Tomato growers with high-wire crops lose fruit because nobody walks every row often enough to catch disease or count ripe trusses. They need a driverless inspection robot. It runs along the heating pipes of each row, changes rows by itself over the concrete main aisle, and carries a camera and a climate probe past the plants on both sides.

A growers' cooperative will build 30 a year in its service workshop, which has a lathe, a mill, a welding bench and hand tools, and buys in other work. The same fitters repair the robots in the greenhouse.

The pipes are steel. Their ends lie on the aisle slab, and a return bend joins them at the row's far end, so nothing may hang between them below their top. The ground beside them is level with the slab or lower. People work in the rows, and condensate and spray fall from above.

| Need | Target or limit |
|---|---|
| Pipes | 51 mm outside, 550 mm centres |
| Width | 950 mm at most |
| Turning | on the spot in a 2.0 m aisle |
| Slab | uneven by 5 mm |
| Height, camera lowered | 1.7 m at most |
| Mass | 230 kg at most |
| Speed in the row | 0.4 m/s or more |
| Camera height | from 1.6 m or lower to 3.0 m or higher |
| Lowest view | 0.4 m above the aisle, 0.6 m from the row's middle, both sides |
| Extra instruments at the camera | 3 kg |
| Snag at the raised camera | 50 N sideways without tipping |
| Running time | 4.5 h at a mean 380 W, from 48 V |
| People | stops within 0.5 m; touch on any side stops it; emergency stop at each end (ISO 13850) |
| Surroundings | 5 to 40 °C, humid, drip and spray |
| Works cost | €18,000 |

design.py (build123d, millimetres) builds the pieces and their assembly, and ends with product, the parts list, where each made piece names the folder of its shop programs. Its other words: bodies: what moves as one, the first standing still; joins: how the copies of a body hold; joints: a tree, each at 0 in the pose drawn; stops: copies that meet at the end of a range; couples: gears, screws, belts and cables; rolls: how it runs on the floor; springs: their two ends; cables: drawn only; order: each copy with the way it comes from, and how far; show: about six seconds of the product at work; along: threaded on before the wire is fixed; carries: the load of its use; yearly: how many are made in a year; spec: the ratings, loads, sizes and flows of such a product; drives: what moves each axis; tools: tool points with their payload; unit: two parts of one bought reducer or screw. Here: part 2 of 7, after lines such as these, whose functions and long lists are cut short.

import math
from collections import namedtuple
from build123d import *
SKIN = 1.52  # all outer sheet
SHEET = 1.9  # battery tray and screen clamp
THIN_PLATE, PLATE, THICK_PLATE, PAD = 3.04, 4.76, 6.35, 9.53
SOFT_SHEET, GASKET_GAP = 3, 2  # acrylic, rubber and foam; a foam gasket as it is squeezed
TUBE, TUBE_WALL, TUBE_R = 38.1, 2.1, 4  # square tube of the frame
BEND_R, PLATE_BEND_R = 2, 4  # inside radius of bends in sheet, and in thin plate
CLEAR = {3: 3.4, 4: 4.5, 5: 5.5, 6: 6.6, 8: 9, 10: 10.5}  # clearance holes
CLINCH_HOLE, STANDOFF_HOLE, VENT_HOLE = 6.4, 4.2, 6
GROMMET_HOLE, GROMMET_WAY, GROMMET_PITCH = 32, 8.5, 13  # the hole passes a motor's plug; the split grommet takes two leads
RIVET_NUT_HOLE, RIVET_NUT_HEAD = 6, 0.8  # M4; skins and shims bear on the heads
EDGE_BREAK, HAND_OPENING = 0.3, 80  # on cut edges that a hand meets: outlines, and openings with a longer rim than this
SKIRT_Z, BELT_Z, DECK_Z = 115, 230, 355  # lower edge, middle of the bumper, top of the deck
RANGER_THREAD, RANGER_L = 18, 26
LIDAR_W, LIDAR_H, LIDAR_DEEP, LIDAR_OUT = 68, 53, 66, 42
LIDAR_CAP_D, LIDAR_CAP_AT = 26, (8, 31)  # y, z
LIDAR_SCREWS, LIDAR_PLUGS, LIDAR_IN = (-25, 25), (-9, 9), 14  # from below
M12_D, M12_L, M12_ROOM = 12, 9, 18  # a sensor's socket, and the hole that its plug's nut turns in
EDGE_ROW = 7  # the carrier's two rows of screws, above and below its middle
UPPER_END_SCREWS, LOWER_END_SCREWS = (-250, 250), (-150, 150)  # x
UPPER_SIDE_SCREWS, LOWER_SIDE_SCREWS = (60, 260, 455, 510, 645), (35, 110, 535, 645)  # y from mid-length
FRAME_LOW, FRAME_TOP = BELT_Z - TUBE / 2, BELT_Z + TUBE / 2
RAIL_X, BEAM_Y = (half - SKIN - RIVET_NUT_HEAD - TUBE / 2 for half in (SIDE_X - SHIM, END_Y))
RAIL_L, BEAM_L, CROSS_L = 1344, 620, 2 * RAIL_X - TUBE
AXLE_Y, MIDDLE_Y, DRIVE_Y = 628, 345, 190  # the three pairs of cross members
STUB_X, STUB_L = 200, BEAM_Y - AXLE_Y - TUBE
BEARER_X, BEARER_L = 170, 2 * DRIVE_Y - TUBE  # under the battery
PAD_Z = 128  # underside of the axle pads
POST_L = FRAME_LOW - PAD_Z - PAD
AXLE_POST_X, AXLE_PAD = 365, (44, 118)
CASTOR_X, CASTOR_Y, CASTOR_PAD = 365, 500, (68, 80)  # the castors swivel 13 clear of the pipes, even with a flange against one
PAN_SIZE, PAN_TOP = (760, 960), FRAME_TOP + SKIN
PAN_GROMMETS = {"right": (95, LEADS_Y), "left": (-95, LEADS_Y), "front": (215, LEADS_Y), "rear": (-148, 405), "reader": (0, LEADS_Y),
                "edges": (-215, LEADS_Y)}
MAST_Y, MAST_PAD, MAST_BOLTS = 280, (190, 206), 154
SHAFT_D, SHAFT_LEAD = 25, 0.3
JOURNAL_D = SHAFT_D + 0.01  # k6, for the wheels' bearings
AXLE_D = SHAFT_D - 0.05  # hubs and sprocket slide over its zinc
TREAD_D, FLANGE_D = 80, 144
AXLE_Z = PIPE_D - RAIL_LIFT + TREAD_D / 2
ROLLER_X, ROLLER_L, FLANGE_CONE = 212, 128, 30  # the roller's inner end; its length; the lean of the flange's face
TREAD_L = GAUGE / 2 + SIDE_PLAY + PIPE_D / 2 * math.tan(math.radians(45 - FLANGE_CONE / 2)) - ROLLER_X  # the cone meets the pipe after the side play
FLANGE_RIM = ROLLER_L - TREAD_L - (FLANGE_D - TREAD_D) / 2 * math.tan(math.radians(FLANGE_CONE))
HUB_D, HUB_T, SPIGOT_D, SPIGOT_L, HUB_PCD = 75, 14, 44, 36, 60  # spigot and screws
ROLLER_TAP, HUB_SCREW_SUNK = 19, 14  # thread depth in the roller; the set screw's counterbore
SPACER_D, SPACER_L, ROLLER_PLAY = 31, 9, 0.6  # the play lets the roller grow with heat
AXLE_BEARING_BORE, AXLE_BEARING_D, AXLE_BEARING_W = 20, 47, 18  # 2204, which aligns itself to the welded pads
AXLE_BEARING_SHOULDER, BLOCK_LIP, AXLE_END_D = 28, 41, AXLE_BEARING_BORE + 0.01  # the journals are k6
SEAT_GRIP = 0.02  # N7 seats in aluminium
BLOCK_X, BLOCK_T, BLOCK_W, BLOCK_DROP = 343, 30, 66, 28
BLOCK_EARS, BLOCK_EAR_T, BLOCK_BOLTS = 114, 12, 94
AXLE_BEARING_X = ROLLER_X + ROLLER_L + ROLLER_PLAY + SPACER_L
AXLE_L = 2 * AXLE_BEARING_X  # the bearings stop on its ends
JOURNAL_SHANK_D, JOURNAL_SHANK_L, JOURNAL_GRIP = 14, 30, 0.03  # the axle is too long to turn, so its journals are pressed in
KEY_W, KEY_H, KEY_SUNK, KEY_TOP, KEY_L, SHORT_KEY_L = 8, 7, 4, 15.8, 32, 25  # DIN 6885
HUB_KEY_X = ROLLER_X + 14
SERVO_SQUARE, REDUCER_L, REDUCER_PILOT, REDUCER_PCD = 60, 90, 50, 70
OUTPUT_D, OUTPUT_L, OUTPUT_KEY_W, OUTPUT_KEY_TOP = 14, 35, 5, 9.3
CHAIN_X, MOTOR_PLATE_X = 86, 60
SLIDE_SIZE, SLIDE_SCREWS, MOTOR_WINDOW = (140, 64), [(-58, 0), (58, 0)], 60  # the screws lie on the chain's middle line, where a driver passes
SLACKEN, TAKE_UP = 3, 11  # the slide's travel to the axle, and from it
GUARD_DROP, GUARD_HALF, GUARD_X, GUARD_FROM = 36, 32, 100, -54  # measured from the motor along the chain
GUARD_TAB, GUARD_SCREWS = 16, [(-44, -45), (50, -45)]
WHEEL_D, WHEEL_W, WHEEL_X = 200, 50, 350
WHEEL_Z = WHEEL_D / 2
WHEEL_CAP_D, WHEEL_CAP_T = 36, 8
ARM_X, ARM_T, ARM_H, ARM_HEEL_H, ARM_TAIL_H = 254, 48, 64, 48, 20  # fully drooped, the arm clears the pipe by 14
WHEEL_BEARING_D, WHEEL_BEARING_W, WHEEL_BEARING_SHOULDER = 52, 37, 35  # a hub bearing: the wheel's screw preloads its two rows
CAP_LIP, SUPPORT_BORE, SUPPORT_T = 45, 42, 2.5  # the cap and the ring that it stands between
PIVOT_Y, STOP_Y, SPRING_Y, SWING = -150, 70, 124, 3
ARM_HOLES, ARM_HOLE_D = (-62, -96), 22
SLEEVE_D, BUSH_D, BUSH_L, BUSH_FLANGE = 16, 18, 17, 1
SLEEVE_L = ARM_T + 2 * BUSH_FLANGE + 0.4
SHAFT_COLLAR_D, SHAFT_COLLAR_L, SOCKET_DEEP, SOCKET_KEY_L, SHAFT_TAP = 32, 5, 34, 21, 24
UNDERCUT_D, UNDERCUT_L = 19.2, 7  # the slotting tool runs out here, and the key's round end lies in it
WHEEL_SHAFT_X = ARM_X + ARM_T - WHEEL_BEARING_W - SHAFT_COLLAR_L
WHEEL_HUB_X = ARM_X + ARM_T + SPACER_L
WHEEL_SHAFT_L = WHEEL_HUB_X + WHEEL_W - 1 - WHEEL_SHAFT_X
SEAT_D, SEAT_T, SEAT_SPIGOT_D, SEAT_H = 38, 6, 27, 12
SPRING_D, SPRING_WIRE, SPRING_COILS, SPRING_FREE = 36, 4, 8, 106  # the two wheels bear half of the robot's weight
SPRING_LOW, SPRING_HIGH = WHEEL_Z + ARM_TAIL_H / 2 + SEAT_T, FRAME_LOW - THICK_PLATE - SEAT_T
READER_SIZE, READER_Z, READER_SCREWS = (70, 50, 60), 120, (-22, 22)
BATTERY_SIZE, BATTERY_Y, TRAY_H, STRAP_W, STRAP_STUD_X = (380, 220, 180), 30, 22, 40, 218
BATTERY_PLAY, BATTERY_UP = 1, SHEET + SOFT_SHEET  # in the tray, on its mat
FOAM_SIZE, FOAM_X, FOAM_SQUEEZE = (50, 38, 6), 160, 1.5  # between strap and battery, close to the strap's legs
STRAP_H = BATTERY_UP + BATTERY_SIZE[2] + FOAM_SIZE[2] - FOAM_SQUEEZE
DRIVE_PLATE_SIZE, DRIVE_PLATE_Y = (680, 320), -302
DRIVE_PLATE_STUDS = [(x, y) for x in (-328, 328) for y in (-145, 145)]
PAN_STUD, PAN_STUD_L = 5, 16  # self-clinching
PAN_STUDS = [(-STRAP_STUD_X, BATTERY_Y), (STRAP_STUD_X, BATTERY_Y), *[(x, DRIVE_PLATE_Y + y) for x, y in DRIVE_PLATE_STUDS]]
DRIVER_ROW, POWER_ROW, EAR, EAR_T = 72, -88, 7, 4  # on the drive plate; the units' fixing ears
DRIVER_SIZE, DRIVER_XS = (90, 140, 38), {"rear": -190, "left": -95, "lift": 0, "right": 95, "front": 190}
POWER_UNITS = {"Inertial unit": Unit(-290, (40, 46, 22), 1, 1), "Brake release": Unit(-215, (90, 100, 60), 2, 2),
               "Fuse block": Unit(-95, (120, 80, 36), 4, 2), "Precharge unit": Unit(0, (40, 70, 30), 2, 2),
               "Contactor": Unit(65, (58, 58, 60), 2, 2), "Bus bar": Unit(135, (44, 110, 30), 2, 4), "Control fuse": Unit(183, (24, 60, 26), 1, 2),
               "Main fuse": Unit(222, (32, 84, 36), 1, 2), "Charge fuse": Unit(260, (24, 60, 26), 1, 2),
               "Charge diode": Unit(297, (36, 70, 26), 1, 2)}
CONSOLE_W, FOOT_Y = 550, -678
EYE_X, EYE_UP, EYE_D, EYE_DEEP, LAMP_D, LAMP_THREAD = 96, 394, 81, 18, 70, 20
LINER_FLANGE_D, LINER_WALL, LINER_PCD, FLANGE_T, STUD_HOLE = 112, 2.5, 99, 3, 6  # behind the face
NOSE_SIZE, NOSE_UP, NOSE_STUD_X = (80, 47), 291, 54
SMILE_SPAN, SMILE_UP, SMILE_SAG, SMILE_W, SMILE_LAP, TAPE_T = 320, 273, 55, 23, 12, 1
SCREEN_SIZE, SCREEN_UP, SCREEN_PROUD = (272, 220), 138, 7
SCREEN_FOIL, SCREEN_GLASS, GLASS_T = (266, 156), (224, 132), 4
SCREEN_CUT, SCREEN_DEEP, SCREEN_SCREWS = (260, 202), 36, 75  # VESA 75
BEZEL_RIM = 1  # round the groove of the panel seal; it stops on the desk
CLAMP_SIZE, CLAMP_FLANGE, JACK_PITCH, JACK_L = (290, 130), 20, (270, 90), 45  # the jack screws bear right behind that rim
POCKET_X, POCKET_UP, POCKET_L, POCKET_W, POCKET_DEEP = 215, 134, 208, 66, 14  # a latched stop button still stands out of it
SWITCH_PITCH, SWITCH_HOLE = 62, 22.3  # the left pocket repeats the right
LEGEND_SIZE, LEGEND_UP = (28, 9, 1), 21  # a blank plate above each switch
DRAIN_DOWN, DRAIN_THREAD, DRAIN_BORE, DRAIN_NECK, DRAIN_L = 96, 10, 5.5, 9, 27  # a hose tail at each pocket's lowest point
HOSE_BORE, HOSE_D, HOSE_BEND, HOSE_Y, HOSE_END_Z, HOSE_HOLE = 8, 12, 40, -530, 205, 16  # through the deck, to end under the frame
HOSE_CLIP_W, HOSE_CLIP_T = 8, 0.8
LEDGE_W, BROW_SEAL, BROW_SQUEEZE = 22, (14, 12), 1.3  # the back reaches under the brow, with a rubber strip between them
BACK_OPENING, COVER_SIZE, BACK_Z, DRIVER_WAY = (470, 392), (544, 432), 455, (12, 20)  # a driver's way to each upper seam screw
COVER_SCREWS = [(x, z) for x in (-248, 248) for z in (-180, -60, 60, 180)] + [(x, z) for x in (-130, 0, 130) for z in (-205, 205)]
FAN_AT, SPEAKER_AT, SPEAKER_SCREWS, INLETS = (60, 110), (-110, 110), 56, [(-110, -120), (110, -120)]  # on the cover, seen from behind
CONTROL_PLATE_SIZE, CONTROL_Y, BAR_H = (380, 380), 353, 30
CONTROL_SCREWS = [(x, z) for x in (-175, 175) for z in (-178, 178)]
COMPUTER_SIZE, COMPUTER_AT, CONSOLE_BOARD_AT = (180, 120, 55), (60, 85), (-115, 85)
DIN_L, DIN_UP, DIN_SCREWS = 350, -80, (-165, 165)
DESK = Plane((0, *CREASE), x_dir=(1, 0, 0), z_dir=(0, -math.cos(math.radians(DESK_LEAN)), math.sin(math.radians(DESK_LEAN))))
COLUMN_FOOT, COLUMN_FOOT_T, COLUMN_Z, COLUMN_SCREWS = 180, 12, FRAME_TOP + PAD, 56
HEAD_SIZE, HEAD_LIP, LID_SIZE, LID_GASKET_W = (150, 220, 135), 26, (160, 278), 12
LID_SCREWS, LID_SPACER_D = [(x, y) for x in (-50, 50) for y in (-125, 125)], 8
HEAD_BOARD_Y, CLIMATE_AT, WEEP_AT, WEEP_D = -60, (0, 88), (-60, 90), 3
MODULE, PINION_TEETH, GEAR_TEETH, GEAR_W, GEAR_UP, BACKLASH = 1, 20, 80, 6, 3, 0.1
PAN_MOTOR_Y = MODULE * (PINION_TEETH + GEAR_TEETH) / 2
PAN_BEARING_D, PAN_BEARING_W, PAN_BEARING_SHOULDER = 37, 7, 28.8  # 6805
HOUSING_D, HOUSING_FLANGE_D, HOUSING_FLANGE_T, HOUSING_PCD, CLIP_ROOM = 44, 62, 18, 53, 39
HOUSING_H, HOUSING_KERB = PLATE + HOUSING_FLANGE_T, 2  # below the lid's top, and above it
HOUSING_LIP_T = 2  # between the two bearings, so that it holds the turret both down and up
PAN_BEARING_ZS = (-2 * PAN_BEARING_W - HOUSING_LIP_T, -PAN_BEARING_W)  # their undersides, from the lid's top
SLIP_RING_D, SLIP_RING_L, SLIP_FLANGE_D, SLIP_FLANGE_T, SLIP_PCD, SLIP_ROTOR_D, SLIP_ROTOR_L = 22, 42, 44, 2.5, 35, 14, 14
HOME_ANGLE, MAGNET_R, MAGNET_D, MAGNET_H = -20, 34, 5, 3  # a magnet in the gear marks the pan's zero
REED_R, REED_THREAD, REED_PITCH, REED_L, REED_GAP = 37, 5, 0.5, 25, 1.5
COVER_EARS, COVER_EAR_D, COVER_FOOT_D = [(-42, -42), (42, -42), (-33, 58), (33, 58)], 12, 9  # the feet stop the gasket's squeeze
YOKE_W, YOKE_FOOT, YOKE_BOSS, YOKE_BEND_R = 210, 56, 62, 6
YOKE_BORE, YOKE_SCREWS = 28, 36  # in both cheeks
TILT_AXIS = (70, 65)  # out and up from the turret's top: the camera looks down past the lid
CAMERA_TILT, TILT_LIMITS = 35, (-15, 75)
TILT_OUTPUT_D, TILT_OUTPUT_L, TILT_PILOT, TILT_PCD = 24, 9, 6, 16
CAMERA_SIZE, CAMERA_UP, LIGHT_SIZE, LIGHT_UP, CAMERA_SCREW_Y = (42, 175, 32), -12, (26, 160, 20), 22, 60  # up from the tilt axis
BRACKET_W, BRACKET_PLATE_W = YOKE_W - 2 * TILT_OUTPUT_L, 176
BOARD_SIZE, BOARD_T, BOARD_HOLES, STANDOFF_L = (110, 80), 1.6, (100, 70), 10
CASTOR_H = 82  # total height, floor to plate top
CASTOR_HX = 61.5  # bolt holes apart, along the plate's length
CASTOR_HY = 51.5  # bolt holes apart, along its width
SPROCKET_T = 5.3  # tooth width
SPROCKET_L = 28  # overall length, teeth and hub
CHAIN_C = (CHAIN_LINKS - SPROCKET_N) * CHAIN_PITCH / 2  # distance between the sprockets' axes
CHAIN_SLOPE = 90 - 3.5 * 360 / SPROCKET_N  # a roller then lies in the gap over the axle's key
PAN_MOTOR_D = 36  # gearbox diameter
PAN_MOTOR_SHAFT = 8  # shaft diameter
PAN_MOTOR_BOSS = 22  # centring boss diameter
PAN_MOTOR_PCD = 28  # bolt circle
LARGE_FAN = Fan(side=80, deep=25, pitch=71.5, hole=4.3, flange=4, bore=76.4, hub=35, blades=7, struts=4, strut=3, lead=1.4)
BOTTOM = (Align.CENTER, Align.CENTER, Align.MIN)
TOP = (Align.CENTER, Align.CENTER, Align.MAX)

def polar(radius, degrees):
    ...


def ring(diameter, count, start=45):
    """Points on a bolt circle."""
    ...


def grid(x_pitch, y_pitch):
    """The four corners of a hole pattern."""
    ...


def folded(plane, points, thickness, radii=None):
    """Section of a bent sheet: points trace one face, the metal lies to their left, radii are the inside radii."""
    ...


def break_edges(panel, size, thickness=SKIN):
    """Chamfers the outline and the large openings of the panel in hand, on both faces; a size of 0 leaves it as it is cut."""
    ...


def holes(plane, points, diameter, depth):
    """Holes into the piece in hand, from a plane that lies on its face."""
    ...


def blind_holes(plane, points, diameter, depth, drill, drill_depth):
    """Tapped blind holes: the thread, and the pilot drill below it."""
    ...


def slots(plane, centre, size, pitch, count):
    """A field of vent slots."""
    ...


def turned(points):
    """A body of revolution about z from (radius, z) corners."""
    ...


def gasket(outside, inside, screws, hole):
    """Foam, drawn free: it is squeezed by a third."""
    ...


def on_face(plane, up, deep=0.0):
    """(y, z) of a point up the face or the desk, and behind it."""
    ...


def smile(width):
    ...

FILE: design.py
def make_brow_seal():
    """A hollow D, drawn free."""
    wide, high = BROW_SEAL
    with BuildPart() as seal:
        with BuildSketch(Plane.YZ) as section:
            Rectangle(wide, high, align=(Align.CENTER, Align.MIN))
            fillet(section.vertices().group_by(Axis.Y)[-1], 6)
            with Locations((0, high / 2)):
                RectangleRounded(wide - 4, high - 4, 3.5, mode=Mode.SUBTRACT)
        extrude(amount=CONSOLE_W / 2 - SKIN, both=True)
    return seal.part


def make_back_cover(edge_break=EDGE_BREAK):
    outside = Plane.XY.offset(SKIN)
    with BuildPart() as cover:
        with BuildSketch():
            RectangleRounded(*COVER_SIZE, 14)
        extrude(amount=SKIN)
        holes(outside, COVER_SCREWS, CLEAR[6], SKIN)
        for centre in (FAN_AT, *INLETS):
            holes(outside, [centre], LARGE_FAN.bore, SKIN)
            holes(outside.shift_origin((*centre, SKIN)), grid(LARGE_FAN.pitch, LARGE_FAN.pitch), CLEAR[4], SKIN)
        holes(outside.shift_origin((*SPEAKER_AT, SKIN)), grid(SPEAKER_SCREWS, SPEAKER_SCREWS), CLEAR[4], SKIN)
        extrude(slots(Plane.XY, SPEAKER_AT, (42, 4), (0, 8), (1, 6)), amount=SKIN, mode=Mode.SUBTRACT)
        break_edges(cover, edge_break)
    return cover.part


def make_cover_gasket():
    return gasket(COVER_SIZE, BACK_OPENING, COVER_SCREWS, CLEAR[6])


def make_console_bar():
    with BuildPart() as bar:
        Box(CONSOLE_W - 2 * SKIN, BAR_H, THICK_PLATE, align=TOP)
        holes(Plane.XY, [(x, 0) for x, z in CONTROL_SCREWS if z > 0], 5, THICK_PLATE)
    return bar.part


def make_pocket_wall():
    """A strip rolled to a loop; its seam lies in the middle of one side."""
    with BuildPart() as wall:
        with BuildSketch():
            SlotOverall(POCKET_L + 2 * SKIN, POCKET_W + 2 * SKIN, rotation=90)
            SlotOverall(POCKET_L, POCKET_W, rotation=90, mode=Mode.SUBTRACT)
            Rectangle(POCKET_W, 0.2, align=(Align.MAX, Align.CENTER), mode=Mode.SUBTRACT)
        extrude(amount=POCKET_DEEP - SKIN)
    return wall.part


def make_pocket_floor():
    with BuildPart() as floor:
        with BuildSketch():
            SlotOverall(POCKET_L + 2 * SKIN, POCKET_W + 2 * SKIN, rotation=90)
            with GridLocations(0, SWITCH_PITCH, 1, 3):
                Circle(SWITCH_HOLE / 2, mode=Mode.SUBTRACT)
                Rectangle(3.2, 13, align=(Align.CENTER, Align.MIN), mode=Mode.SUBTRACT)  # notch against turning, IEC 60947-5-1
            with Locations((0, -DRAIN_DOWN)):
                Circle(CLEAR[DRAIN_THREAD] / 2, mode=Mode.SUBTRACT)
        extrude(amount=-SKIN)
    return floor.part


def make_eye_liner():
    inner, outer, rim = EYE_D / 2 - 0.5, EYE_D / 2 + LINER_WALL, LINER_FLANGE_D / 2
    floor, hole = SKIN - EYE_DEEP, LAMP_THREAD / 2 + 0.25
    with BuildPart() as liner:
        add(turned([(inner, 0), (rim, 0), (rim, -FLANGE_T), (outer, -FLANGE_T), (outer, floor - LINER_WALL), (hole, floor - LINER_WALL),
                    (hole, floor), (inner, floor)]))
        holes(Plane.XY, ring(LINER_PCD, 3, 90), STUD_HOLE, FLANGE_T)
    return liner.part


def make_smile():
    with BuildPart() as plate:
        extrude(smile(SMILE_W + 2 * SMILE_LAP), amount=-SOFT_SHEET)
    return plate.part


def make_smile_tape():
    """Adhesive foam: it lets the acrylic grow against the steel."""
    with BuildPart() as tape:
        extrude(smile(SMILE_W + 2 * SMILE_LAP), amount=-TAPE_T)
        extrude(smile(SMILE_W + 2), amount=-TAPE_T, mode=Mode.SUBTRACT)
    return tape.part


def make_screen_clamp():
    """A channel that is screwed to the screen's back. Four jack screws bear on the desk from inside, and draw the bezel down on its seal."""
    face, half = Plane.XY.offset(-SCREEN_DEEP), CLAMP_SIZE[1] / 2
    section = [(half, -SCREEN_DEEP - CLAMP_FLANGE), (half, -SCREEN_DEEP), (-half, -SCREEN_DEEP), (-half, -SCREEN_DEEP - CLAMP_FLANGE)]
    with BuildPart() as clamp:
        extrude(folded(Plane.YZ, section, SHEET), amount=CLAMP_SIZE[0] / 2, both=True)
        holes(face, grid(SCREEN_SCREWS, SCREEN_SCREWS), CLEAR[4], SHEET)
        holes(face, grid(*JACK_PITCH), CLINCH_HOLE, SHEET)
    return clamp.part


def make_screen_case():
    with BuildPart() as case:
        with BuildSketch():
            RectangleRounded(*SCREEN_SIZE, 3)
        extrude(amount=SCREEN_PROUD)
        chamfer(case.edges().group_by(Axis.Z)[-1], 1)
        with BuildSketch():
            RectangleRounded(SCREEN_SIZE[0] - 2 * BEZEL_RIM, SCREEN_SIZE[1] - 2 * BEZEL_RIM, 2)
        extrude(amount=GASKET_GAP, mode=Mode.SUBTRACT)
        with Locations((0, 0, GASKET_GAP)):
            Box(SCREEN_CUT[0] - 2, SCREEN_CUT[1] - 2, SCREEN_DEEP + GASKET_GAP, align=TOP)
        with Locations((0, 0, SCREEN_PROUD)):
            Box(*SCREEN_FOIL, 1, align=TOP, mode=Mode.SUBTRACT)
            Box(SCREEN_GLASS[0] + 3, SCREEN_GLASS[1] + 3, GLASS_T + 2.5, align=TOP, mode=Mode.SUBTRACT)
        holes(Plane.XY.offset(-SCREEN_DEEP).reverse(), grid(SCREEN_SCREWS, SCREEN_SCREWS), 4, 8)
        with Locations((-40, -80, -SCREEN_DEEP), (0, -80, -SCREEN_DEEP)):
            Box(18, 14, 12, align=BOTTOM, mode=Mode.SUBTRACT)  # supply and network sockets
    return case.part


def make_screen_foil():
    with BuildPart() as foil:
        with BuildSketch(Plane.XY.offset(SCREEN_PROUD)):
            Rectangle(*SCREEN_FOIL)
            Rectangle(SCREEN_GLASS[0] - 2, SCREEN_GLASS[1] - 2, mode=Mode.SUBTRACT)
            with Locations((-120, 0)):
                Circle(2.5, mode=Mode.SUBTRACT)  # power lamp
        extrude(amount=-1)
    return foil.part


def make_screen_glass():
    with BuildPart() as glass:
        with Locations((0, 0, SCREEN_PROUD - 1)):
            Box(*SCREEN_GLASS, GLASS_T, align=TOP)
    return glass.part


def make_screen_gasket():
    """Foam, drawn free: the glass squeezes it by a quarter."""
    with BuildPart() as gasket:
        with BuildSketch(Plane.XY.offset(SCREEN_PROUD - GLASS_T - 2.5)):
            Rectangle(*SCREEN_GLASS)
            Rectangle(SCREEN_GLASS[0] - 12, SCREEN_GLASS[1] - 12, mode=Mode.SUBTRACT)
        extrude(amount=2.1)
    return gasket.part


def make_panel_seal():
    """Foam in the bezel's groove, drawn free: it is squeezed by a third."""
    with BuildPart() as seal:
        with BuildSketch(Plane.XY.offset(GASKET_GAP)):
            RectangleRounded(SCREEN_SIZE[0] - 2 * BEZEL_RIM - 0.4, SCREEN_SIZE[1] - 2 * BEZEL_RIM - 0.4, 2)
            RectangleRounded(*SCREEN_CUT, 2, mode=Mode.SUBTRACT)
        extrude(amount=-SOFT_SHEET)
    return seal.part


def make_legend_plate():
    with BuildPart() as plate:
        with BuildSketch():
            RectangleRounded(*LEGEND_SIZE[:2], 1)
        extrude(amount=LEGEND_SIZE[2])
    return plate.part


def make_drain_fitting():
    """From the face that seals on the pocket's floor. Its barb is drawn as the hose lies on it."""
    bore, thread, tail = DRAIN_BORE / 2, DRAIN_THREAD / 2, HOSE_BORE / 2
    return turned([(bore, 1.5), (bore, -DRAIN_L), (tail - 0.6, -DRAIN_L), (tail + 0.2, 5 - DRAIN_L), (tail, 5 - DRAIN_L), (tail, -DRAIN_NECK),
                   (thread, -DRAIN_NECK), (thread, 0), (7.5, 0), (7.5, 1), (7, 1.5)])


def make_drain_hose():
    """From the pocket's drain, in the console's coordinates."""
    start, turn = (on_face(DESK, POCKET_UP - DRAIN_DOWN, POCKET_DEEP + deep) for deep in (DRAIN_NECK + 1, DRAIN_L + HOSE_BEND))
    down = [(HOSE_Y - FOOT_Y, z - DECK_Z) for z in (DECK_Z + 125, HOSE_END_Z)]
    with BuildPart() as hose:
        with BuildLine(Plane.YZ) as way:
            FilletPolyline(start, turn, *down, radius=HOSE_BEND)
        with BuildSketch(Plane((0, *start), z_dir=DESK.z_dir)):
            Circle(HOSE_D / 2)
            Circle(HOSE_BORE / 2, mode=Mode.SUBTRACT)
        sweep(path=way.wire())
    return hose.part


def make_hose_clip():
    """A spring band with two ears, drawn a little into the hose."""
    grip = HOSE_D / 2 - 0.2
    with BuildPart() as clip:
        Cylinder(grip + HOSE_CLIP_T, HOSE_CLIP_W)
        with PolarLocations(grip + 3, 2, start_angle=-25, angular_range=100):
            Box(6, HOSE_CLIP_T, HOSE_CLIP_W / 2)
        Cylinder(grip, HOSE_CLIP_W, mode=Mode.SUBTRACT)
    return clip.part


def make_hose_grommet():
    """Its lower flange is drawn as a bead."""
    bore, hole = HOSE_D / 2, HOSE_HOLE / 2
    return turned([(bore, -SKIN - 2), (hole, -SKIN - 2), (hole + 0.5, -SKIN - 0.3), (hole, -SKIN), (hole, 0), (hole + 3, 0), (hole + 3, 2), (bore, 2)])


def lidar_plan():
    half, cut = LIDAR_W / 2, 17
    front, back = -LIDAR_OUT, LIDAR_DEEP - LIDAR_OUT
    return [(half, back), (-half, back), (-half, front + 26), (-half + 5, front + 11), (cut - half, front + 2), (0, front),
            (half - cut, front + 2), (half - 5, front + 11), (half, front + 26)]


LIDAR_SIDES = [Plane((way * LIDAR_W / 2, *LIDAR_CAP_AT), x_dir=(0, 1, 0), z_dir=(way, 0, 0)) for way in (1, -1)]


def make_lidar_case():
    with BuildPart() as case:
        with BuildSketch(Plane.XY.offset(3)):
            Polygon(*lidar_plan(), align=None)
        extrude(amount=LIDAR_H)
        chamfer(case.edges().group_by(Axis.Z)[-1], 0.8)
        with Locations((0, LIDAR_IN, 0)):
            Box(LIDAR_W - 6, 22, 3, align=BOTTOM)  # foot
        with Locations(*[(x, LIDAR_IN, 0) for x in LIDAR_PLUGS]):
            Cylinder(M12_D / 2, M12_L, align=TOP)  # sockets for the network and for the fields' outputs
        add(make_lidar_window(), mode=Mode.SUBTRACT)
        holes(Plane.XY.reverse(), [(x, -LIDAR_IN) for x in LIDAR_SCREWS], 4, 10)
        for side in LIDAR_SIDES:
            holes(side, [(0, 0)], LIDAR_CAP_D, 1)
    return case.part


def make_lidar_cap():
    """The round cover in each side."""
    with BuildPart() as cap:
        Cylinder(LIDAR_CAP_D / 2, 1, align=TOP)
        chamfer(cap.edges().group_by(Axis.Z)[-1], 0.5)
    return cap.part


def make_lidar_window():
    with BuildPart() as window:
        with BuildSketch(Plane.XY.offset(21)):
            Polygon(*lidar_plan(), align=None)
            with Locations((0, -10)):
                Rectangle(2 * LIDAR_W, LIDAR_DEEP, align=(Align.CENTER, Align.MIN), mode=Mode.SUBTRACT)
        extrude(amount=20)
    return window.part


def make_ranger():
    with BuildPart() as sensor:
        Cylinder(12, 1.6, align=BOTTOM)
        chamfer(sensor.edges().group_by(Axis.Z)[-1], 0.8)
        holes(Plane.XY.offset(1.6), [(0, 0)], 16, 0.4)  # the diaphragm
        Cylinder(RANGER_THREAD / 2, RANGER_L, align=TOP)
        Cylinder(M12_D / 2, RANGER_L + M12_L, align=TOP)  # socket
    return sensor.part


def make_eye_lamp():
    with BuildPart() as lamp:
        add(turned([(0, -16), (LAMP_THREAD / 2, -16), (LAMP_THREAD / 2, 0), (LAMP_D / 2, 0), (LAMP_D / 2, 7), (LAMP_D / 2 - 1, 8),
                    (LAMP_D / 2 - 3, 8), (LAMP_D / 2 - 3, 4), (0, 4)]))
        with Locations((0, 0, -16)):
            Box(16, 7, 8, align=TOP)  # sockets, in and out
    return lamp.part


def make_eye_dome():
    radius = LAMP_D / 2 - 3
    with BuildPart() as dome:
        with BuildSketch(Plane.XZ):
            with BuildLine():
                Polyline((0, 26), (0, 4), (radius, 4), (radius, 7))
                TangentArc((0, 26), (radius, 7), tangent=(1, 0))
            make_face()
        revolve(axis=Axis.Z)
    return dome.part


def make_nose_display():
    with BuildPart() as display:
        Box(NOSE_SIZE[0] + 8, NOSE_SIZE[1] + 8, 16, align=TOP)
        Box(2 * NOSE_STUD_X + 14, 16, FLANGE_T, align=TOP)
        with Locations((0, 0, -16)), GridLocations(30, 0, 2, 1):
            Box(14, 7, 8, align=TOP)  # sockets, in and out
        holes(Plane.XY, [(-NOSE_STUD_X, 0), (NOSE_STUD_X, 0)], STUD_HOLE, FLANGE_T)
    return display.part


# ---- Frame. Tubes lie along z, about their middle.
def tube(length):
    with BuildPart() as part:
        with BuildSketch():
            RectangleRounded(TUBE, TUBE, TUBE_R)
            RectangleRounded(TUBE - 2 * TUBE_WALL, TUBE - 2 * TUBE_WALL, TUBE_R - TUBE_WALL, mode=Mode.SUBTRACT)
        extrude(amount=length / 2, both=True)
    return part.part


TUBE_OUTSIDE, TUBE_UNDERSIDE = Plane.YZ.offset(TUBE / 2), Plane.XZ.offset(TUBE / 2)
RAIL_NUTS = [(row, way * y) for row, ys in ((EDGE_ROW, UPPER_SIDE_SCREWS), (-EDGE_ROW, LOWER_SIDE_SCREWS)) for y in ys for way in (-1, 1)]
BEAM_NUTS = [(row, x) for row, xs in ((EDGE_ROW, UPPER_END_SCREWS), (-EDGE_ROW, LOWER_END_SCREWS)) for x in xs]
CROSS_VENTS = [(0, -100), (0, 100)]


def make_side_rail():
    with BuildPart() as rail:
        add(tube(RAIL_L))
        holes(TUBE_OUTSIDE, RAIL_NUTS, RIVET_NUT_HOLE, TUBE_WALL)
    return rail.part


def make_end_beam():
    with BuildPart() as beam:
        add(tube(BEAM_L))
        holes(TUBE_OUTSIDE, BEAM_NUTS, RIVET_NUT_HOLE, TUBE_WALL)
    return beam.part


def make_cross_member():
    with BuildPart() as member:
        add(tube(CROSS_L))
        holes(TUBE_UNDERSIDE, CROSS_VENTS, VENT_HOLE, TUBE_WALL)
    return member.part


def vented_tube(length):
    with BuildPart() as part:
        add(tube(length))
        holes(TUBE_UNDERSIDE, [(0, 0)], VENT_HOLE, TUBE_WALL)
    return part.part


def make_stub():
    return vented_tube(STUB_L)


def make_bearer():
    return vented_tube(BEARER_L)


def make_post():
    return tube(POST_L)


CASTOR_POST_L = FRAME_LOW - CASTOR_H - PAD


def make_castor_post():
    return tube(CASTOR_POST_L)


AXLE_PAD_TAPS = [(BLOCK_X + BLOCK_T / 2 - AXLE_POST_X, y) for y in (-BLOCK_BOLTS / 2, BLOCK_BOLTS / 2)]
CASTOR_PAD_TAPS = grid(CASTOR_HY, CASTOR_HX)
MAST_PAD_TAPS = grid(MAST_BOLTS, MAST_BOLTS)


def pad(size, taps, thread, vent, vent_x=0.0):
    with BuildPart() as plate:
        with BuildSketch():
            RectangleRounded(*size, 6)
            with Locations((vent_x, 0)):
                Circle(vent / 2, mode=Mode.SUBTRACT)
        extrude(amount=PAD)
        holes(Plane.XY.offset(PAD), taps, thread, PAD)
    return plate.part


def make_axle_pad():
    return pad(AXLE_PAD, AXLE_PAD_TAPS, 8, 12)


def make_castor_pad():
    return pad(CASTOR_PAD, CASTOR_PAD_TAPS, 6, 12, RAIL_X - CASTOR_X)


def make_mast_pad():
    return pad(MAST_PAD, MAST_PAD_TAPS, 8, 110)


def make_drive_cheek(edge_break=EDGE_BREAK):
    """Hangs from two cross members and arches over the wheel's axis; x runs along the robot, y is up from that axis."""
    top, end = FRAME_LOW - WHEEL_Z, DRIVE_Y + TUBE / 2
    with BuildPart() as cheek:
        with BuildSketch() as outline:
            Polygon((end, top), (-end, top), (-end, top - 26), (PIVOT_Y - 20, -20), (PIVOT_Y + 20, -20), (PIVOT_Y + 62, 54), (STOP_Y - 20, 54),
                    (STOP_Y - 20, -20), (STOP_Y + 18, -20), (end, top - 26), align=None)
            fillet(outline.vertices().filter_by_position(Axis.Y, -top, top - 1), 12)
            with Locations((PIVOT_Y, 0), (STOP_Y, 0)):
                Circle(CLEAR[10] / 2, mode=Mode.SUBTRACT)
            with Locations((PIVOT_Y - 2, 58), (STOP_Y + 44, 64)):
                Circle(24, mode=Mode.SUBTRACT)
        extrude(amount=PLATE)
        break_edges(cheek, edge_break, PLATE)
    return cheek.part


def make_spring_plate():
    with BuildPart() as plate:
        Box(SLEEVE_L, SEAT_D + 10, THICK_PLATE, align=TOP)
        holes(Plane.XY, [(0, 0)], 6, THICK_PLATE)
    return plate.part


MOTOR_Y, MOTOR_Z = AXLE_Y - polar(CHAIN_C, CHAIN_SLOPE)[0], AXLE_Z + polar(CHAIN_C, CHAIN_SLOPE)[1]


def along_chain(run, rise):
    return tuple(Vector(run, rise).rotate(Axis.Z, -CHAIN_SLOPE))[:2]


GUARD_TAPS = [along_chain(*screw) for screw in GUARD_SCREWS]


def make_motor_plate(edge_break=EDGE_BREAK):
    """From the rail motor's axis; x runs to its axle, y is up. Window and slots run along the chain."""
    top, inner, outer = FRAME_LOW - MOTOR_Z, MIDDLE_Y - TUBE / 2 - MOTOR_Y, AXLE_Y + TUBE / 2 - MOTOR_Y
    low, travel, middle = -GUARD_DROP - GUARD_TAB - 2, SLACKEN + TAKE_UP, (SLACKEN - TAKE_UP) / 2
    with BuildPart() as plate:
        with BuildSketch() as outline:
            Polygon((outer, top), (inner, top), (inner, top - 22), along_chain(-84, low), along_chain(76, low), (outer, top - 22), align=None)
            fillet(outline.vertices().filter_by_position(Axis.Y, -AXLE_Y, top - 1), 8)
            with Locations(along_chain(middle, 0)):
                RectangleRounded(MOTOR_WINDOW + travel, MOTOR_WINDOW, 4, rotation=-CHAIN_SLOPE, mode=Mode.SUBTRACT)
            with Locations(*[along_chain(run + middle, rise) for run, rise in SLIDE_SCREWS]):
                SlotCenterToCenter(travel, CLEAR[8], rotation=-CHAIN_SLOPE, mode=Mode.SUBTRACT)
        extrude(amount=PLATE)
        holes(Plane.XY.offset(PLATE), GUARD_TAPS, 4, PLATE)
        break_edges(plate, edge_break, PLATE)
    return plate.part


def make_motor_slide():
    """From the reducer's flange; x runs along the chain."""
    top = Plane.XY.offset(THICK_PLATE)
    with BuildPart() as slide:
        with BuildSketch():
            RectangleRounded(*SLIDE_SIZE, 8)
        extrude(amount=THICK_PLATE)
        holes(top, [(0, 0)], REDUCER_PILOT + 0.3, THICK_PLATE)
        holes(top, ring(REDUCER_PCD, 4), CLEAR[5], THICK_PLATE)
        holes(top, SLIDE_SCREWS, 8, THICK_PLATE)
    return slide.part


def make_reader_plate():
    """From the level of the reader's screws; the slots set its height."""
    with BuildPart() as plate:
        with BuildSketch():
            with Locations((0, -16)):
                RectangleRounded(READER_SIZE[0], BELT_Z + 24 - READER_Z - READER_SIZE[2] / 2, 4, align=(Align.CENTER, Align.MIN))
            with Locations(*[(x, 0) for x in READER_SCREWS]):
                SlotCenterToCenter(10, CLEAR[4], rotation=90, mode=Mode.SUBTRACT)
        extrude(amount=THIN_PLATE)
    return plate.part

def make_floor_pan():
    with BuildPart() as pan:
        with BuildSketch():
            RectangleRounded(*PAN_SIZE, 8)
            with Locations((0, MAST_Y)):
                RectangleRounded(MAST_PAD[0] + 1, MAST_PAD[1] + 1, 6.5, mode=Mode.SUBTRACT)
        extrude(amount=SKIN)
        holes(Plane.XY.offset(SKIN), PAN_GROMMETS.values(), GROMMET_HOLE, SKIN)
        holes(Plane.XY.offset(SKIN), PAN_STUDS, PAN_STUD, SKIN)
    return pan.part


TRAY_X, TRAY_Y = (side / 2 + BATTERY_PLAY + SHEET for side in BATTERY_SIZE[:2])


def make_battery_tray():
    relief = BEND_R + SHEET + 1
    with BuildPart() as tray:
        for plane, half, other in ((Plane.YZ, TRAY_Y, TRAY_X), (Plane.XZ, TRAY_X, TRAY_Y)):
            extrude(folded(plane, [(-half, TRAY_H), (-half, 0), (half, 0), (half, TRAY_H)], SHEET), amount=other - relief, both=True)
    return tray.part


def make_battery_mat():
    with BuildPart() as mat:
        with BuildSketch():
            RectangleRounded(BATTERY_SIZE[0] - 6, BATTERY_SIZE[1] - 6, 8)
        extrude(amount=SOFT_SHEET)
    return mat.part


def make_battery_strap():
    half, foot = TRAY_X + BATTERY_PLAY, STRAP_STUD_X + 14
    section = [(-foot, 0), (-half, 0), (-half, STRAP_H), (half, STRAP_H), (half, 0), (foot, 0)]
    with BuildPart() as strap:
        extrude(folded(Plane.XZ, section, THIN_PLATE, [PLATE_BEND_R] * 4), amount=STRAP_W / 2, both=True)
        holes(Plane.XY.offset(THIN_PLATE), [(-STRAP_STUD_X, 0), (STRAP_STUD_X, 0)], CLEAR[6], THIN_PLATE)
    return strap.part


def make_battery_pad():
    """Foam, drawn free."""
    with BuildPart() as foam:
        Box(*FOAM_SIZE, align=TOP)
    return foam.part


def ear_holes(size):
    return [(0, -size[1] / 2 - EAR), (0, size[1] / 2 + EAR)]


DRIVE_UNITS = [*[(x, DRIVER_ROW, DRIVER_SIZE) for x in DRIVER_XS.values()], *[(unit.x, POWER_ROW, unit.size) for unit in POWER_UNITS.values()]]
DRIVE_PLATE_TAPS = [(x, row + y) for x, row, size in DRIVE_UNITS for _, y in ear_holes(size)]
COMPUTER_TAPS = [(COMPUTER_AT[0] + x, COMPUTER_AT[1] + y) for x, y in grid(120, COMPUTER_SIZE[1] + 2 * EAR)]
DIN_TAPS = [(x, DIN_UP) for x in DIN_SCREWS]
BOARD_POSTS = [(CONSOLE_BOARD_AT[0] + x, CONSOLE_BOARD_AT[1] + y) for x, y in grid(*BOARD_HOLES)]


def make_drive_plate():
    top = Plane.XY.offset(PLATE)
    with BuildPart() as plate:
        with BuildSketch():
            RectangleRounded(*DRIVE_PLATE_SIZE, 8)
        extrude(amount=PLATE)
        holes(top, DRIVE_PLATE_STUDS, CLEAR[6], PLATE)
        holes(top, DRIVE_PLATE_TAPS, 4, PLATE)
    return plate.part


def make_control_plate():
    top = Plane.XY.offset(PLATE)
    with BuildPart() as plate:
        with BuildSketch():
            RectangleRounded(*CONTROL_PLATE_SIZE, 6)
        extrude(amount=PLATE)
        holes(top, CONTROL_SCREWS, CLEAR[6], PLATE)
        holes(top, COMPUTER_TAPS + DIN_TAPS, 4, PLATE)
        holes(top, BOARD_POSTS, STANDOFF_HOLE, PLATE)
    return plate.part


# ---- Running gear. Round pieces lie along z, with their keys towards +x.
SPROCKET_KEY_X = CHAIN_X + SPROCKET_T / 2 - SPROCKET_L / 2
AXLE_KEYWAYS = [(-HUB_KEY_X, KEY_L), (HUB_KEY_X, KEY_L), (SPROCKET_KEY_X, SHORT_KEY_L)]
WHEEL_KEY_Z = WHEEL_HUB_X + WHEEL_W / 2 - WHEEL_SHAFT_X


def shaft_keyways(keyways):
    with BuildSketch(Plane.YZ.offset(JOURNAL_D / 2)) as seats:
        for z, length in keyways:
            with Locations((0, z)):
                SlotOverall(length, KEY_W, rotation=90)
    return seats.sketch


def hub_keyway(width, top, low, high):
    with Locations((0, 0, low)):
        Box(top, width, high - low, align=(Align.MIN, Align.CENTER, Align.MIN), mode=Mode.SUBTRACT)


def axle_profile():
    """(radius, z) from end to end."""
    radius, end = AXLE_D / 2, AXLE_L / 2
    return [(radius - SHAFT_LEAD, -end), (radius, 1 - end), (radius, end - 1), (radius - SHAFT_LEAD, end)]


AXLE_END_FACES = [Plane.XY.offset(AXLE_L / 2), Plane.XY.reverse().offset(AXLE_L / 2)]


def make_rail_axle():
    bore, deep = JOURNAL_SHANK_D / 2, JOURNAL_SHANK_L + 3
    with BuildPart() as shaft:
        add(turned([(0, -AXLE_L / 2), *axle_profile(), (0, AXLE_L / 2)]))
        extrude(shaft_keyways(AXLE_KEYWAYS), amount=-KEY_SUNK, mode=Mode.SUBTRACT)
        with Locations(*AXLE_END_FACES):
            add(turned([(0, 0), (0, -deep - 4), (bore - 0.25, -deep), (bore, -deep), (bore, 0)]), mode=Mode.SUBTRACT)
    return shaft.part


def make_axle_journal():
    """From the shoulder that stops on the axle's end."""
    pin, seat, low, high = (JOURNAL_SHANK_D + JOURNAL_GRIP) / 2, AXLE_END_D / 2, -JOURNAL_SHANK_L, AXLE_BEARING_W + 1
    return turned([(0, low), (pin - 0.5, low), (pin, low + 2), (pin, 0), (seat, 0), (seat, high - 1), (seat - SHAFT_LEAD, high), (0, high)])


def make_roller_hub():
    bore, spigot, rim = SHAFT_D / 2, SPIGOT_D / 2 - 0.05, HUB_D / 2
    with BuildPart() as hub:
        add(turned([(bore + 0.5, -HUB_T), (rim - 0.5, -HUB_T), (rim, 0.5 - HUB_T), (rim, 0), (spigot, 0), (spigot, SPIGOT_L - 1),
                    (spigot - 1, SPIGOT_L), (bore + 0.5, SPIGOT_L), (bore, SPIGOT_L - 0.5), (bore, 0.5 - HUB_T)]))
        hub_keyway(KEY_W, KEY_TOP, -HUB_T, SPIGOT_L)
        holes(Plane.XY, ring(HUB_PCD, 4), CLEAR[6], HUB_T)
        holes(Plane.ZX.offset(rim), [(-HUB_T / 2, 0)], 6, rim)
        holes(Plane.ZX.offset(rim), [(-HUB_T / 2, 0)], CLEAR[6], HUB_SCREW_SUNK - 2)
    return hub.part


def make_spacer():
    bore, rim = SHAFT_D / 2 + 0.1, SPACER_D / 2
    return turned([(bore, 0), (rim, 0), (rim, SPACER_L - 0.5), (rim - 0.5, SPACER_L), (bore + 0.5, SPACER_L), (bore, SPACER_L - 0.5)])


def make_roller():
    tread, rim, bore = TREAD_D / 2, FLANGE_D / 2, SHAFT_D / 2 + 0.15
    cone_end = ROLLER_L - FLANGE_RIM
    with BuildPart() as roller:
        with BuildSketch(Plane.XZ) as section:
            Polygon((SPIGOT_D / 2 + 0.5, 0), (tread - 2, 0), (tread, 2), (tread, TREAD_L), (rim, cone_end), (rim, ROLLER_L), (bore + 0.5, ROLLER_L),
                    (bore, ROLLER_L - 0.5), (bore, SPIGOT_L + 1), (SPIGOT_D / 2, SPIGOT_L + 1), (SPIGOT_D / 2, 0.5), align=None)
            fillet(section.vertices().group_by(Axis.X)[-1], 5)
            fillet(section.vertices().sort_by_distance((tread, TREAD_L))[0], 4)
        revolve(axis=Axis.Z)
        blind_holes(Plane.XY.reverse(), ring(HUB_PCD, 4), 6, ROLLER_TAP, 5, ROLLER_TAP + 3)
    return roller.part


BLOCK_SEAT = AXLE_BEARING_X + AXLE_BEARING_W - BLOCK_X
BLOCK_HOLES = [(BLOCK_T / 2, x) for x in (-BLOCK_BOLTS / 2, BLOCK_BOLTS / 2)]


def block_outline():
    top = PAD_Z - AXLE_Z
    with BuildSketch() as outline:
        with Locations((0, top)):
            Rectangle(BLOCK_W, top + BLOCK_DROP, align=(Align.CENTER, Align.MAX))
            Rectangle(BLOCK_EARS, BLOCK_EAR_T, align=(Align.CENTER, Align.MAX))
        fillet(outline.vertices().sort_by(lambda v: abs(v.X) + abs(v.Y - top + BLOCK_EAR_T))[:2], 7)
        fillet(outline.vertices().group_by(Axis.Y)[0], 3)
    return outline.sketch


def make_bearing_block():
    """From the middle of its inner face; y is up."""
    seat, lip = (AXLE_BEARING_D - SEAT_GRIP) / 2, BLOCK_LIP / 2
    with BuildPart() as block:
        extrude(block_outline(), amount=BLOCK_T)
        add(turned([(0, 0), (seat + 0.5, 0), (seat, 0.5), (seat, BLOCK_SEAT), (lip, BLOCK_SEAT), (lip, BLOCK_T), (0, BLOCK_T)]), mode=Mode.SUBTRACT)
        holes(Plane.ZX.offset(PAD_Z - AXLE_Z), BLOCK_HOLES, CLEAR[8], BLOCK_EAR_T)
    return block.part


def make_chain_guard(edge_break=EDGE_BREAK):
    """A trough close under the chain: x runs from the motor to the axle, y is up, z is across the robot."""
    tab, end, tab_end = MOTOR_PLATE_X + PLATE + SKIN, CHAIN_C - 10, GUARD_SCREWS[1][0] + 10
    section = [(tab, -GUARD_DROP - GUARD_TAB), (tab, -GUARD_DROP), (GUARD_X, -GUARD_DROP), (GUARD_X, GUARD_HALF)]
    with BuildPart() as guard:
        extrude(folded(Plane.ZY.offset(-GUARD_FROM), section, SKIN), amount=end - GUARD_FROM, dir=(1, 0, 0))
        with Locations((tab_end, 0, tab + BEND_R + 2)):
            Box(end - tab_end, 2 * GUARD_DROP, 10, align=(Align.MIN, Align.MAX, Align.MAX), mode=Mode.SUBTRACT)
        with BuildSketch(Plane.XY.offset(GUARD_X)):
            with Locations((CHAIN_C - GUARD_HALF / 2, 0)):
                SlotCenterToCenter(GUARD_HALF, 2 * GUARD_HALF)  # the cheek beside the axle's sprocket
        extrude(amount=-SKIN)
        with BuildSketch(Plane.XY.offset(GUARD_X)):
            with Locations((CHAIN_C, GUARD_DROP / 2)):
                SlotCenterToCenter(GUARD_DROP, SHAFT_D + 7, rotation=90)
        extrude(amount=-SKIN, mode=Mode.SUBTRACT)
        holes(Plane.XY.offset(tab), GUARD_SCREWS, CLEAR[4], SKIN)
        break_edges(guard, edge_break)
    return guard.part


STOP_SLOT_W = SLEEVE_D + 1
STOP_SLOT_L = 2 * (STOP_Y - PIVOT_Y) * math.sin(math.radians(SWING)) - 0.9
STOP_SLOT_X = STOP_Y - 0.2
ARM_SEAT_DEEP, ARM_PILOT = WHEEL_BEARING_W + SUPPORT_T + 0.1, REDUCER_PILOT + 0.04


def stop_slot():
    with BuildSketch() as slot:
        with Locations((STOP_SLOT_X, 0)):
            SlotCenterToCenter(STOP_SLOT_L, STOP_SLOT_W, rotation=90)
    return slot.sketch


def arm_outline():
    with BuildSketch() as outline:
        high, heel, tail = ARM_H / 2, ARM_HEEL_H / 2, ARM_TAIL_H / 2
        half = [(PIVOT_Y - 18, -18), (PIVOT_Y + 14, -18), (-high, -high), (high, -high), (STOP_Y + 14, -heel), (STOP_Y + 14 + heel - tail, -tail),
                (SPRING_Y + 22, -tail)]
        Polygon(*half, *[(x, -y) for x, y in half[::-1]], align=None)
        fillet(outline.vertices(), 9)
    return outline.sketch


def make_swing_arm():
    """From the wheel's axis on the inner face. Top and bottom are alike, so it serves both sides."""
    outer = Plane.XY.offset(ARM_T)
    seat, pilot, floor = WHEEL_BEARING_D / 2, ARM_PILOT / 2, ARM_T - ARM_SEAT_DEEP
    with BuildPart() as arm:
        extrude(arm_outline(), amount=ARM_T)
        add(turned([(0, 0), (pilot + 0.5, 0), (pilot, 0.5), (pilot, floor), (seat, floor), (seat, ARM_T - 0.5), (seat + 0.5, ARM_T), (0, ARM_T)]),
            mode=Mode.SUBTRACT)
        holes(outer, ring(REDUCER_PCD, 4), CLEAR[5], ARM_T)
        holes(outer, [(x, 0) for x in ARM_HOLES], ARM_HOLE_D, ARM_T)
        holes(outer, [(PIVOT_Y, 0)], BUSH_D, ARM_T)
        extrude(stop_slot(), amount=ARM_T, mode=Mode.SUBTRACT)
        holes(Plane.ZX.offset(ARM_TAIL_H / 2), [(ARM_T / 2, SPRING_Y)], 6, ARM_TAIL_H)
    return arm.part


def make_bearing_cap():
    with BuildPart() as cap:
        with BuildSketch():
            RectangleRounded(ARM_H - 2, ARM_H - 2, 6)
            Circle(CAP_LIP / 2, mode=Mode.SUBTRACT)
        extrude(amount=THIN_PLATE)
        holes(Plane.XY.offset(THIN_PLATE), ring(REDUCER_PCD, 4), CLEAR[5], THIN_PLATE)
    return cap.part


def make_wheel_shaft():
    socket, collar, journal = OUTPUT_D / 2, SHAFT_COLLAR_D / 2, JOURNAL_D / 2
    with BuildPart() as shaft:
        add(turned([(socket + 0.5, 0), (collar - 0.5, 0), (collar, 0.5), (collar, SHAFT_COLLAR_L), (journal, SHAFT_COLLAR_L),
                    (journal, WHEEL_SHAFT_L - 1), (journal - 1, WHEEL_SHAFT_L), (0, WHEEL_SHAFT_L), (0, SOCKET_DEEP), (socket, SOCKET_DEEP),
                    (socket, 0.5)]))
        holes(Plane.XY.reverse(), [(0, 0)], OUTPUT_D - 0.5, SOCKET_DEEP + 1)  # room below the reamer
        with Locations((0, 0, SOCKET_KEY_L)):
            Cylinder(UNDERCUT_D / 2, UNDERCUT_L, align=BOTTOM, mode=Mode.SUBTRACT)
        hub_keyway(OUTPUT_KEY_W, OUTPUT_KEY_TOP, 0, SOCKET_KEY_L)
        extrude(shaft_keyways([(WHEEL_KEY_Z, KEY_L)]), amount=-KEY_SUNK, mode=Mode.SUBTRACT)
        blind_holes(Plane.XY.offset(WHEEL_SHAFT_L), [(0, 0)], 10, SHAFT_TAP, 8.5, SHAFT_TAP + 4)
    return shaft.part


def make_wheel_cap():
    bore, rim = CLEAR[10] / 2, WHEEL_CAP_D / 2
    return turned([(bore, 0), (rim, 0), (rim, WHEEL_CAP_T - 2), (rim - 2, WHEEL_CAP_T), (bore, WHEEL_CAP_T)])


def make_sleeve():
    bore, rim = CLEAR[10] / 2, SLEEVE_D / 2 - 0.02
    return turned([(bore, 0), (rim - 0.5, 0), (rim, 0.5), (rim, SLEEVE_L - 0.5), (rim - 0.5, SLEEVE_L), (bore, SLEEVE_L)])


def make_spring_seat():
    bore, spigot = CLEAR[6] / 2, SEAT_SPIGOT_D / 2
    return turned([(bore, 0), (SEAT_D / 2, 0), (SEAT_D / 2, SEAT_T), (spigot, SEAT_T), (spigot, SEAT_H - 2), (spigot - 2, SEAT_H), (bore, SEAT_H)])


def make_wheel_spring():
    with BuildPart() as spring:
        with BuildSketch():
            Circle(SPRING_D / 2)
            Circle(SPRING_D / 2 - SPRING_WIRE, mode=Mode.SUBTRACT)
        extrude(amount=SPRING_HIGH - SPRING_LOW)
    return spring.part


# ---- Sensor head
HEAD_POSTS = [(x, HEAD_BOARD_Y + y) for x, y in grid(*BOARD_HOLES)]
HOUSING_SCREWS = ring(HOUSING_PCD, 3, 30)
PAN_MOTOR_SCREWS = [(x, PAN_MOTOR_Y + y) for x, y in ring(PAN_MOTOR_PCD, 4)]
MAGNET_AT, REED_AT = polar(MAGNET_R, HOME_ANGLE), polar(REED_R, HOME_ANGLE)
PAN_MOTOR_PILOT, PINION_BORE = PAN_MOTOR_BOSS + 0.04, PAN_MOTOR_SHAFT + 0.02
CAMERA_SCREWS = [(y, z) for z in (CAMERA_UP, LIGHT_UP) for y in (-CAMERA_SCREW_Y, CAMERA_SCREW_Y)]
SLIP_RING_SCREWS = ring(SLIP_PCD, 3, 90)
TILTED = Plane((TILT_AXIS[0], 0, TILT_AXIS[1]), x_dir=(0, 1, 0), z_dir=(polar(1, -CAMERA_TILT)[0], 0, polar(1, -CAMERA_TILT)[1]))
CHEEK_FACES = [Plane((TILT_AXIS[0], way * YOKE_W / 2, TILT_AXIS[1]), x_dir=(1, 0, 0), z_dir=(0, way, 0)) for way in (1, -1)]  # the servo's first
EAR_FACES = [Plane((way * BRACKET_W / 2, 0, 0), x_dir=(0, 1, 0), z_dir=(way, 0, 0)) for way in (1, -1)]
YOKE_TAPS, TILT_SCREWS = grid(YOKE_SCREWS, YOKE_SCREWS), ring(TILT_PCD, 4)


def make_head_box():
    """Floor, end walls and lips. The two sides are welded on all round, and the column's top shuts the hole in the middle."""
    y, lip, floor = HEAD_SIZE[1] / 2, HEAD_SIZE[2] - THIN_PLATE, Plane.XY.offset(THIN_PLATE)
    section = [(-y - HEAD_LIP, lip), (-y, lip), (-y, 0), (y, 0), (y, lip), (y + HEAD_LIP, lip)]
    with BuildPart() as box:
        extrude(folded(Plane.YZ, section, THIN_PLATE, [PLATE_BEND_R] * 4), amount=HEAD_SIZE[0] / 2 - THIN_PLATE, both=True)
        holes(floor, grid(COLUMN_SCREWS, COLUMN_SCREWS), CLEAR[6], THIN_PLATE)
        holes(floor, [(0, 0)], 36, THIN_PLATE)
        holes(floor, [CLIMATE_AT], 16.4, THIN_PLATE)
        holes(floor, [WEEP_AT], WEEP_D, THIN_PLATE)  # it breathes and drains here
        holes(floor, HEAD_POSTS, STANDOFF_HOLE, THIN_PLATE)
        holes(Plane.XY.offset(HEAD_SIZE[2]), LID_SCREWS, CLEAR[5], THIN_PLATE)
    return box.part


def make_head_side():
    """From its outer face; its ears close the ends of the lips."""
    y, high = HEAD_SIZE[1] / 2, HEAD_SIZE[2]
    half = [(y, 0), (y, high - 16), (y + HEAD_LIP, high - 6), (y + HEAD_LIP, high)]
    with BuildPart() as side:
        with BuildSketch(Plane.YZ) as outline:
            Polygon(*half, *[(-u, v) for u, v in half[::-1]], align=None)
            fillet(outline.vertices().group_by(Axis.Y)[0], PLATE_BEND_R + THIN_PLATE)
        extrude(amount=-THIN_PLATE)
    return side.part


def make_lid_gasket():
    return gasket(LID_SIZE, (LID_SIZE[0] - 2 * LID_GASKET_W, HEAD_SIZE[1]), LID_SCREWS, LID_SPACER_D + 0.5)


def make_head_lid():
    with BuildPart() as lid:
        with BuildSketch():
            RectangleRounded(*LID_SIZE, 8)
        extrude(amount=-PLATE)
        holes(Plane.XY, [(0, 0)], HOUSING_D, PLATE)
        holes(Plane.XY, [(0, PAN_MOTOR_Y)], PAN_MOTOR_PILOT, PLATE)
        holes(Plane.XY, PAN_MOTOR_SCREWS, CLEAR[3], PLATE)
        holes(Plane.XY, LID_SCREWS + COVER_EARS + HOUSING_SCREWS, 4, PLATE)
        holes(Plane.XY, [REED_AT], REED_THREAD, PLATE)
    return lid.part


def make_pan_housing():
    body, rim, room = HOUSING_D / 2 - 0.02, HOUSING_FLANGE_D / 2, CLIP_ROOM / 2
    seat, lip = (PAN_BEARING_D - SEAT_GRIP) / 2, PAN_BEARING_D / 2 - 1.5
    lower, upper = PAN_BEARING_ZS
    with BuildPart() as housing:
        add(turned([(seat + 0.5, HOUSING_KERB), (seat, HOUSING_KERB - 0.5), (seat, upper), (lip, upper), (lip, upper - HOUSING_LIP_T),
                    (seat, upper - HOUSING_LIP_T), (seat, lower), (seat + 0.5, lower - 0.5), (room, lower - 0.5),
                    (room, -HOUSING_H), (rim, -HOUSING_H), (rim, -PLATE), (body, -PLATE), (body, HOUSING_KERB - 0.5), (body - 0.5, HOUSING_KERB)]))
        holes(Plane.XY.offset(-PLATE), HOUSING_SCREWS, CLEAR[4], HOUSING_FLANGE_T)
    return housing.part


def make_slip_ring_plate():
    """From the face that lies on the pan housing."""
    with BuildPart() as plate:
        Cylinder(HOUSING_FLANGE_D / 2 + 2, THIN_PLATE, align=TOP)
        holes(Plane.XY, [(0, PAN_MOTOR_Y)], PAN_MOTOR_D + 6, THIN_PLATE)
        holes(Plane.XY, [(0, 0)], SLIP_ROTOR_D + 4, THIN_PLATE)
        holes(Plane.XY, HOUSING_SCREWS, CLEAR[4], THIN_PLATE)
        holes(Plane.XY, SLIP_RING_SCREWS, 4, THIN_PLATE)
    return plate.part


def spur_gear(teeth, low):
    """Involute teeth of 20 degrees; one lies on +x."""
    pitch = MODULE * teeth / 2
    nominal = math.radians(20)
    base, tip, root = pitch * math.cos(nominal), pitch + MODULE, pitch - 1.25 * MODULE

    def half_angle(radius):
        pressure = math.acos(min(base / radius, 1))
        return math.degrees((math.pi * MODULE / 2 - BACKLASH) / (2 * pitch) + math.tan(nominal) - nominal - math.tan(pressure) + pressure)

    start = max(base, root)
    flank = [start, (start + tip) / 2, tip]
    with BuildSketch(Plane.XY.offset(low)) as gear:
        with BuildLine():
            for middle in (k * 360 / teeth for k in range(teeth)):
                for way in (-1, 1):
                    ThreePointArc(*[polar(r, middle + way * half_angle(r)) for r in flank])
                    if start > root:
                        Line(*[polar(r, middle + way * half_angle(start)) for r in (root, start)])
                CenterArc((0, 0), tip, middle - half_angle(tip), 2 * half_angle(tip))
                CenterArc((0, 0), root, middle + half_angle(start), 360 / teeth - 2 * half_angle(start))
        make_face()
    return gear.sketch


CLIP_GROOVE_W = 1.3
CLIP_Z = PAN_BEARING_ZS[0] - 0.05 - CLIP_GROOVE_W
SPINDLE_END, SPINDLE_SHOULDER_D = -20, 28.5
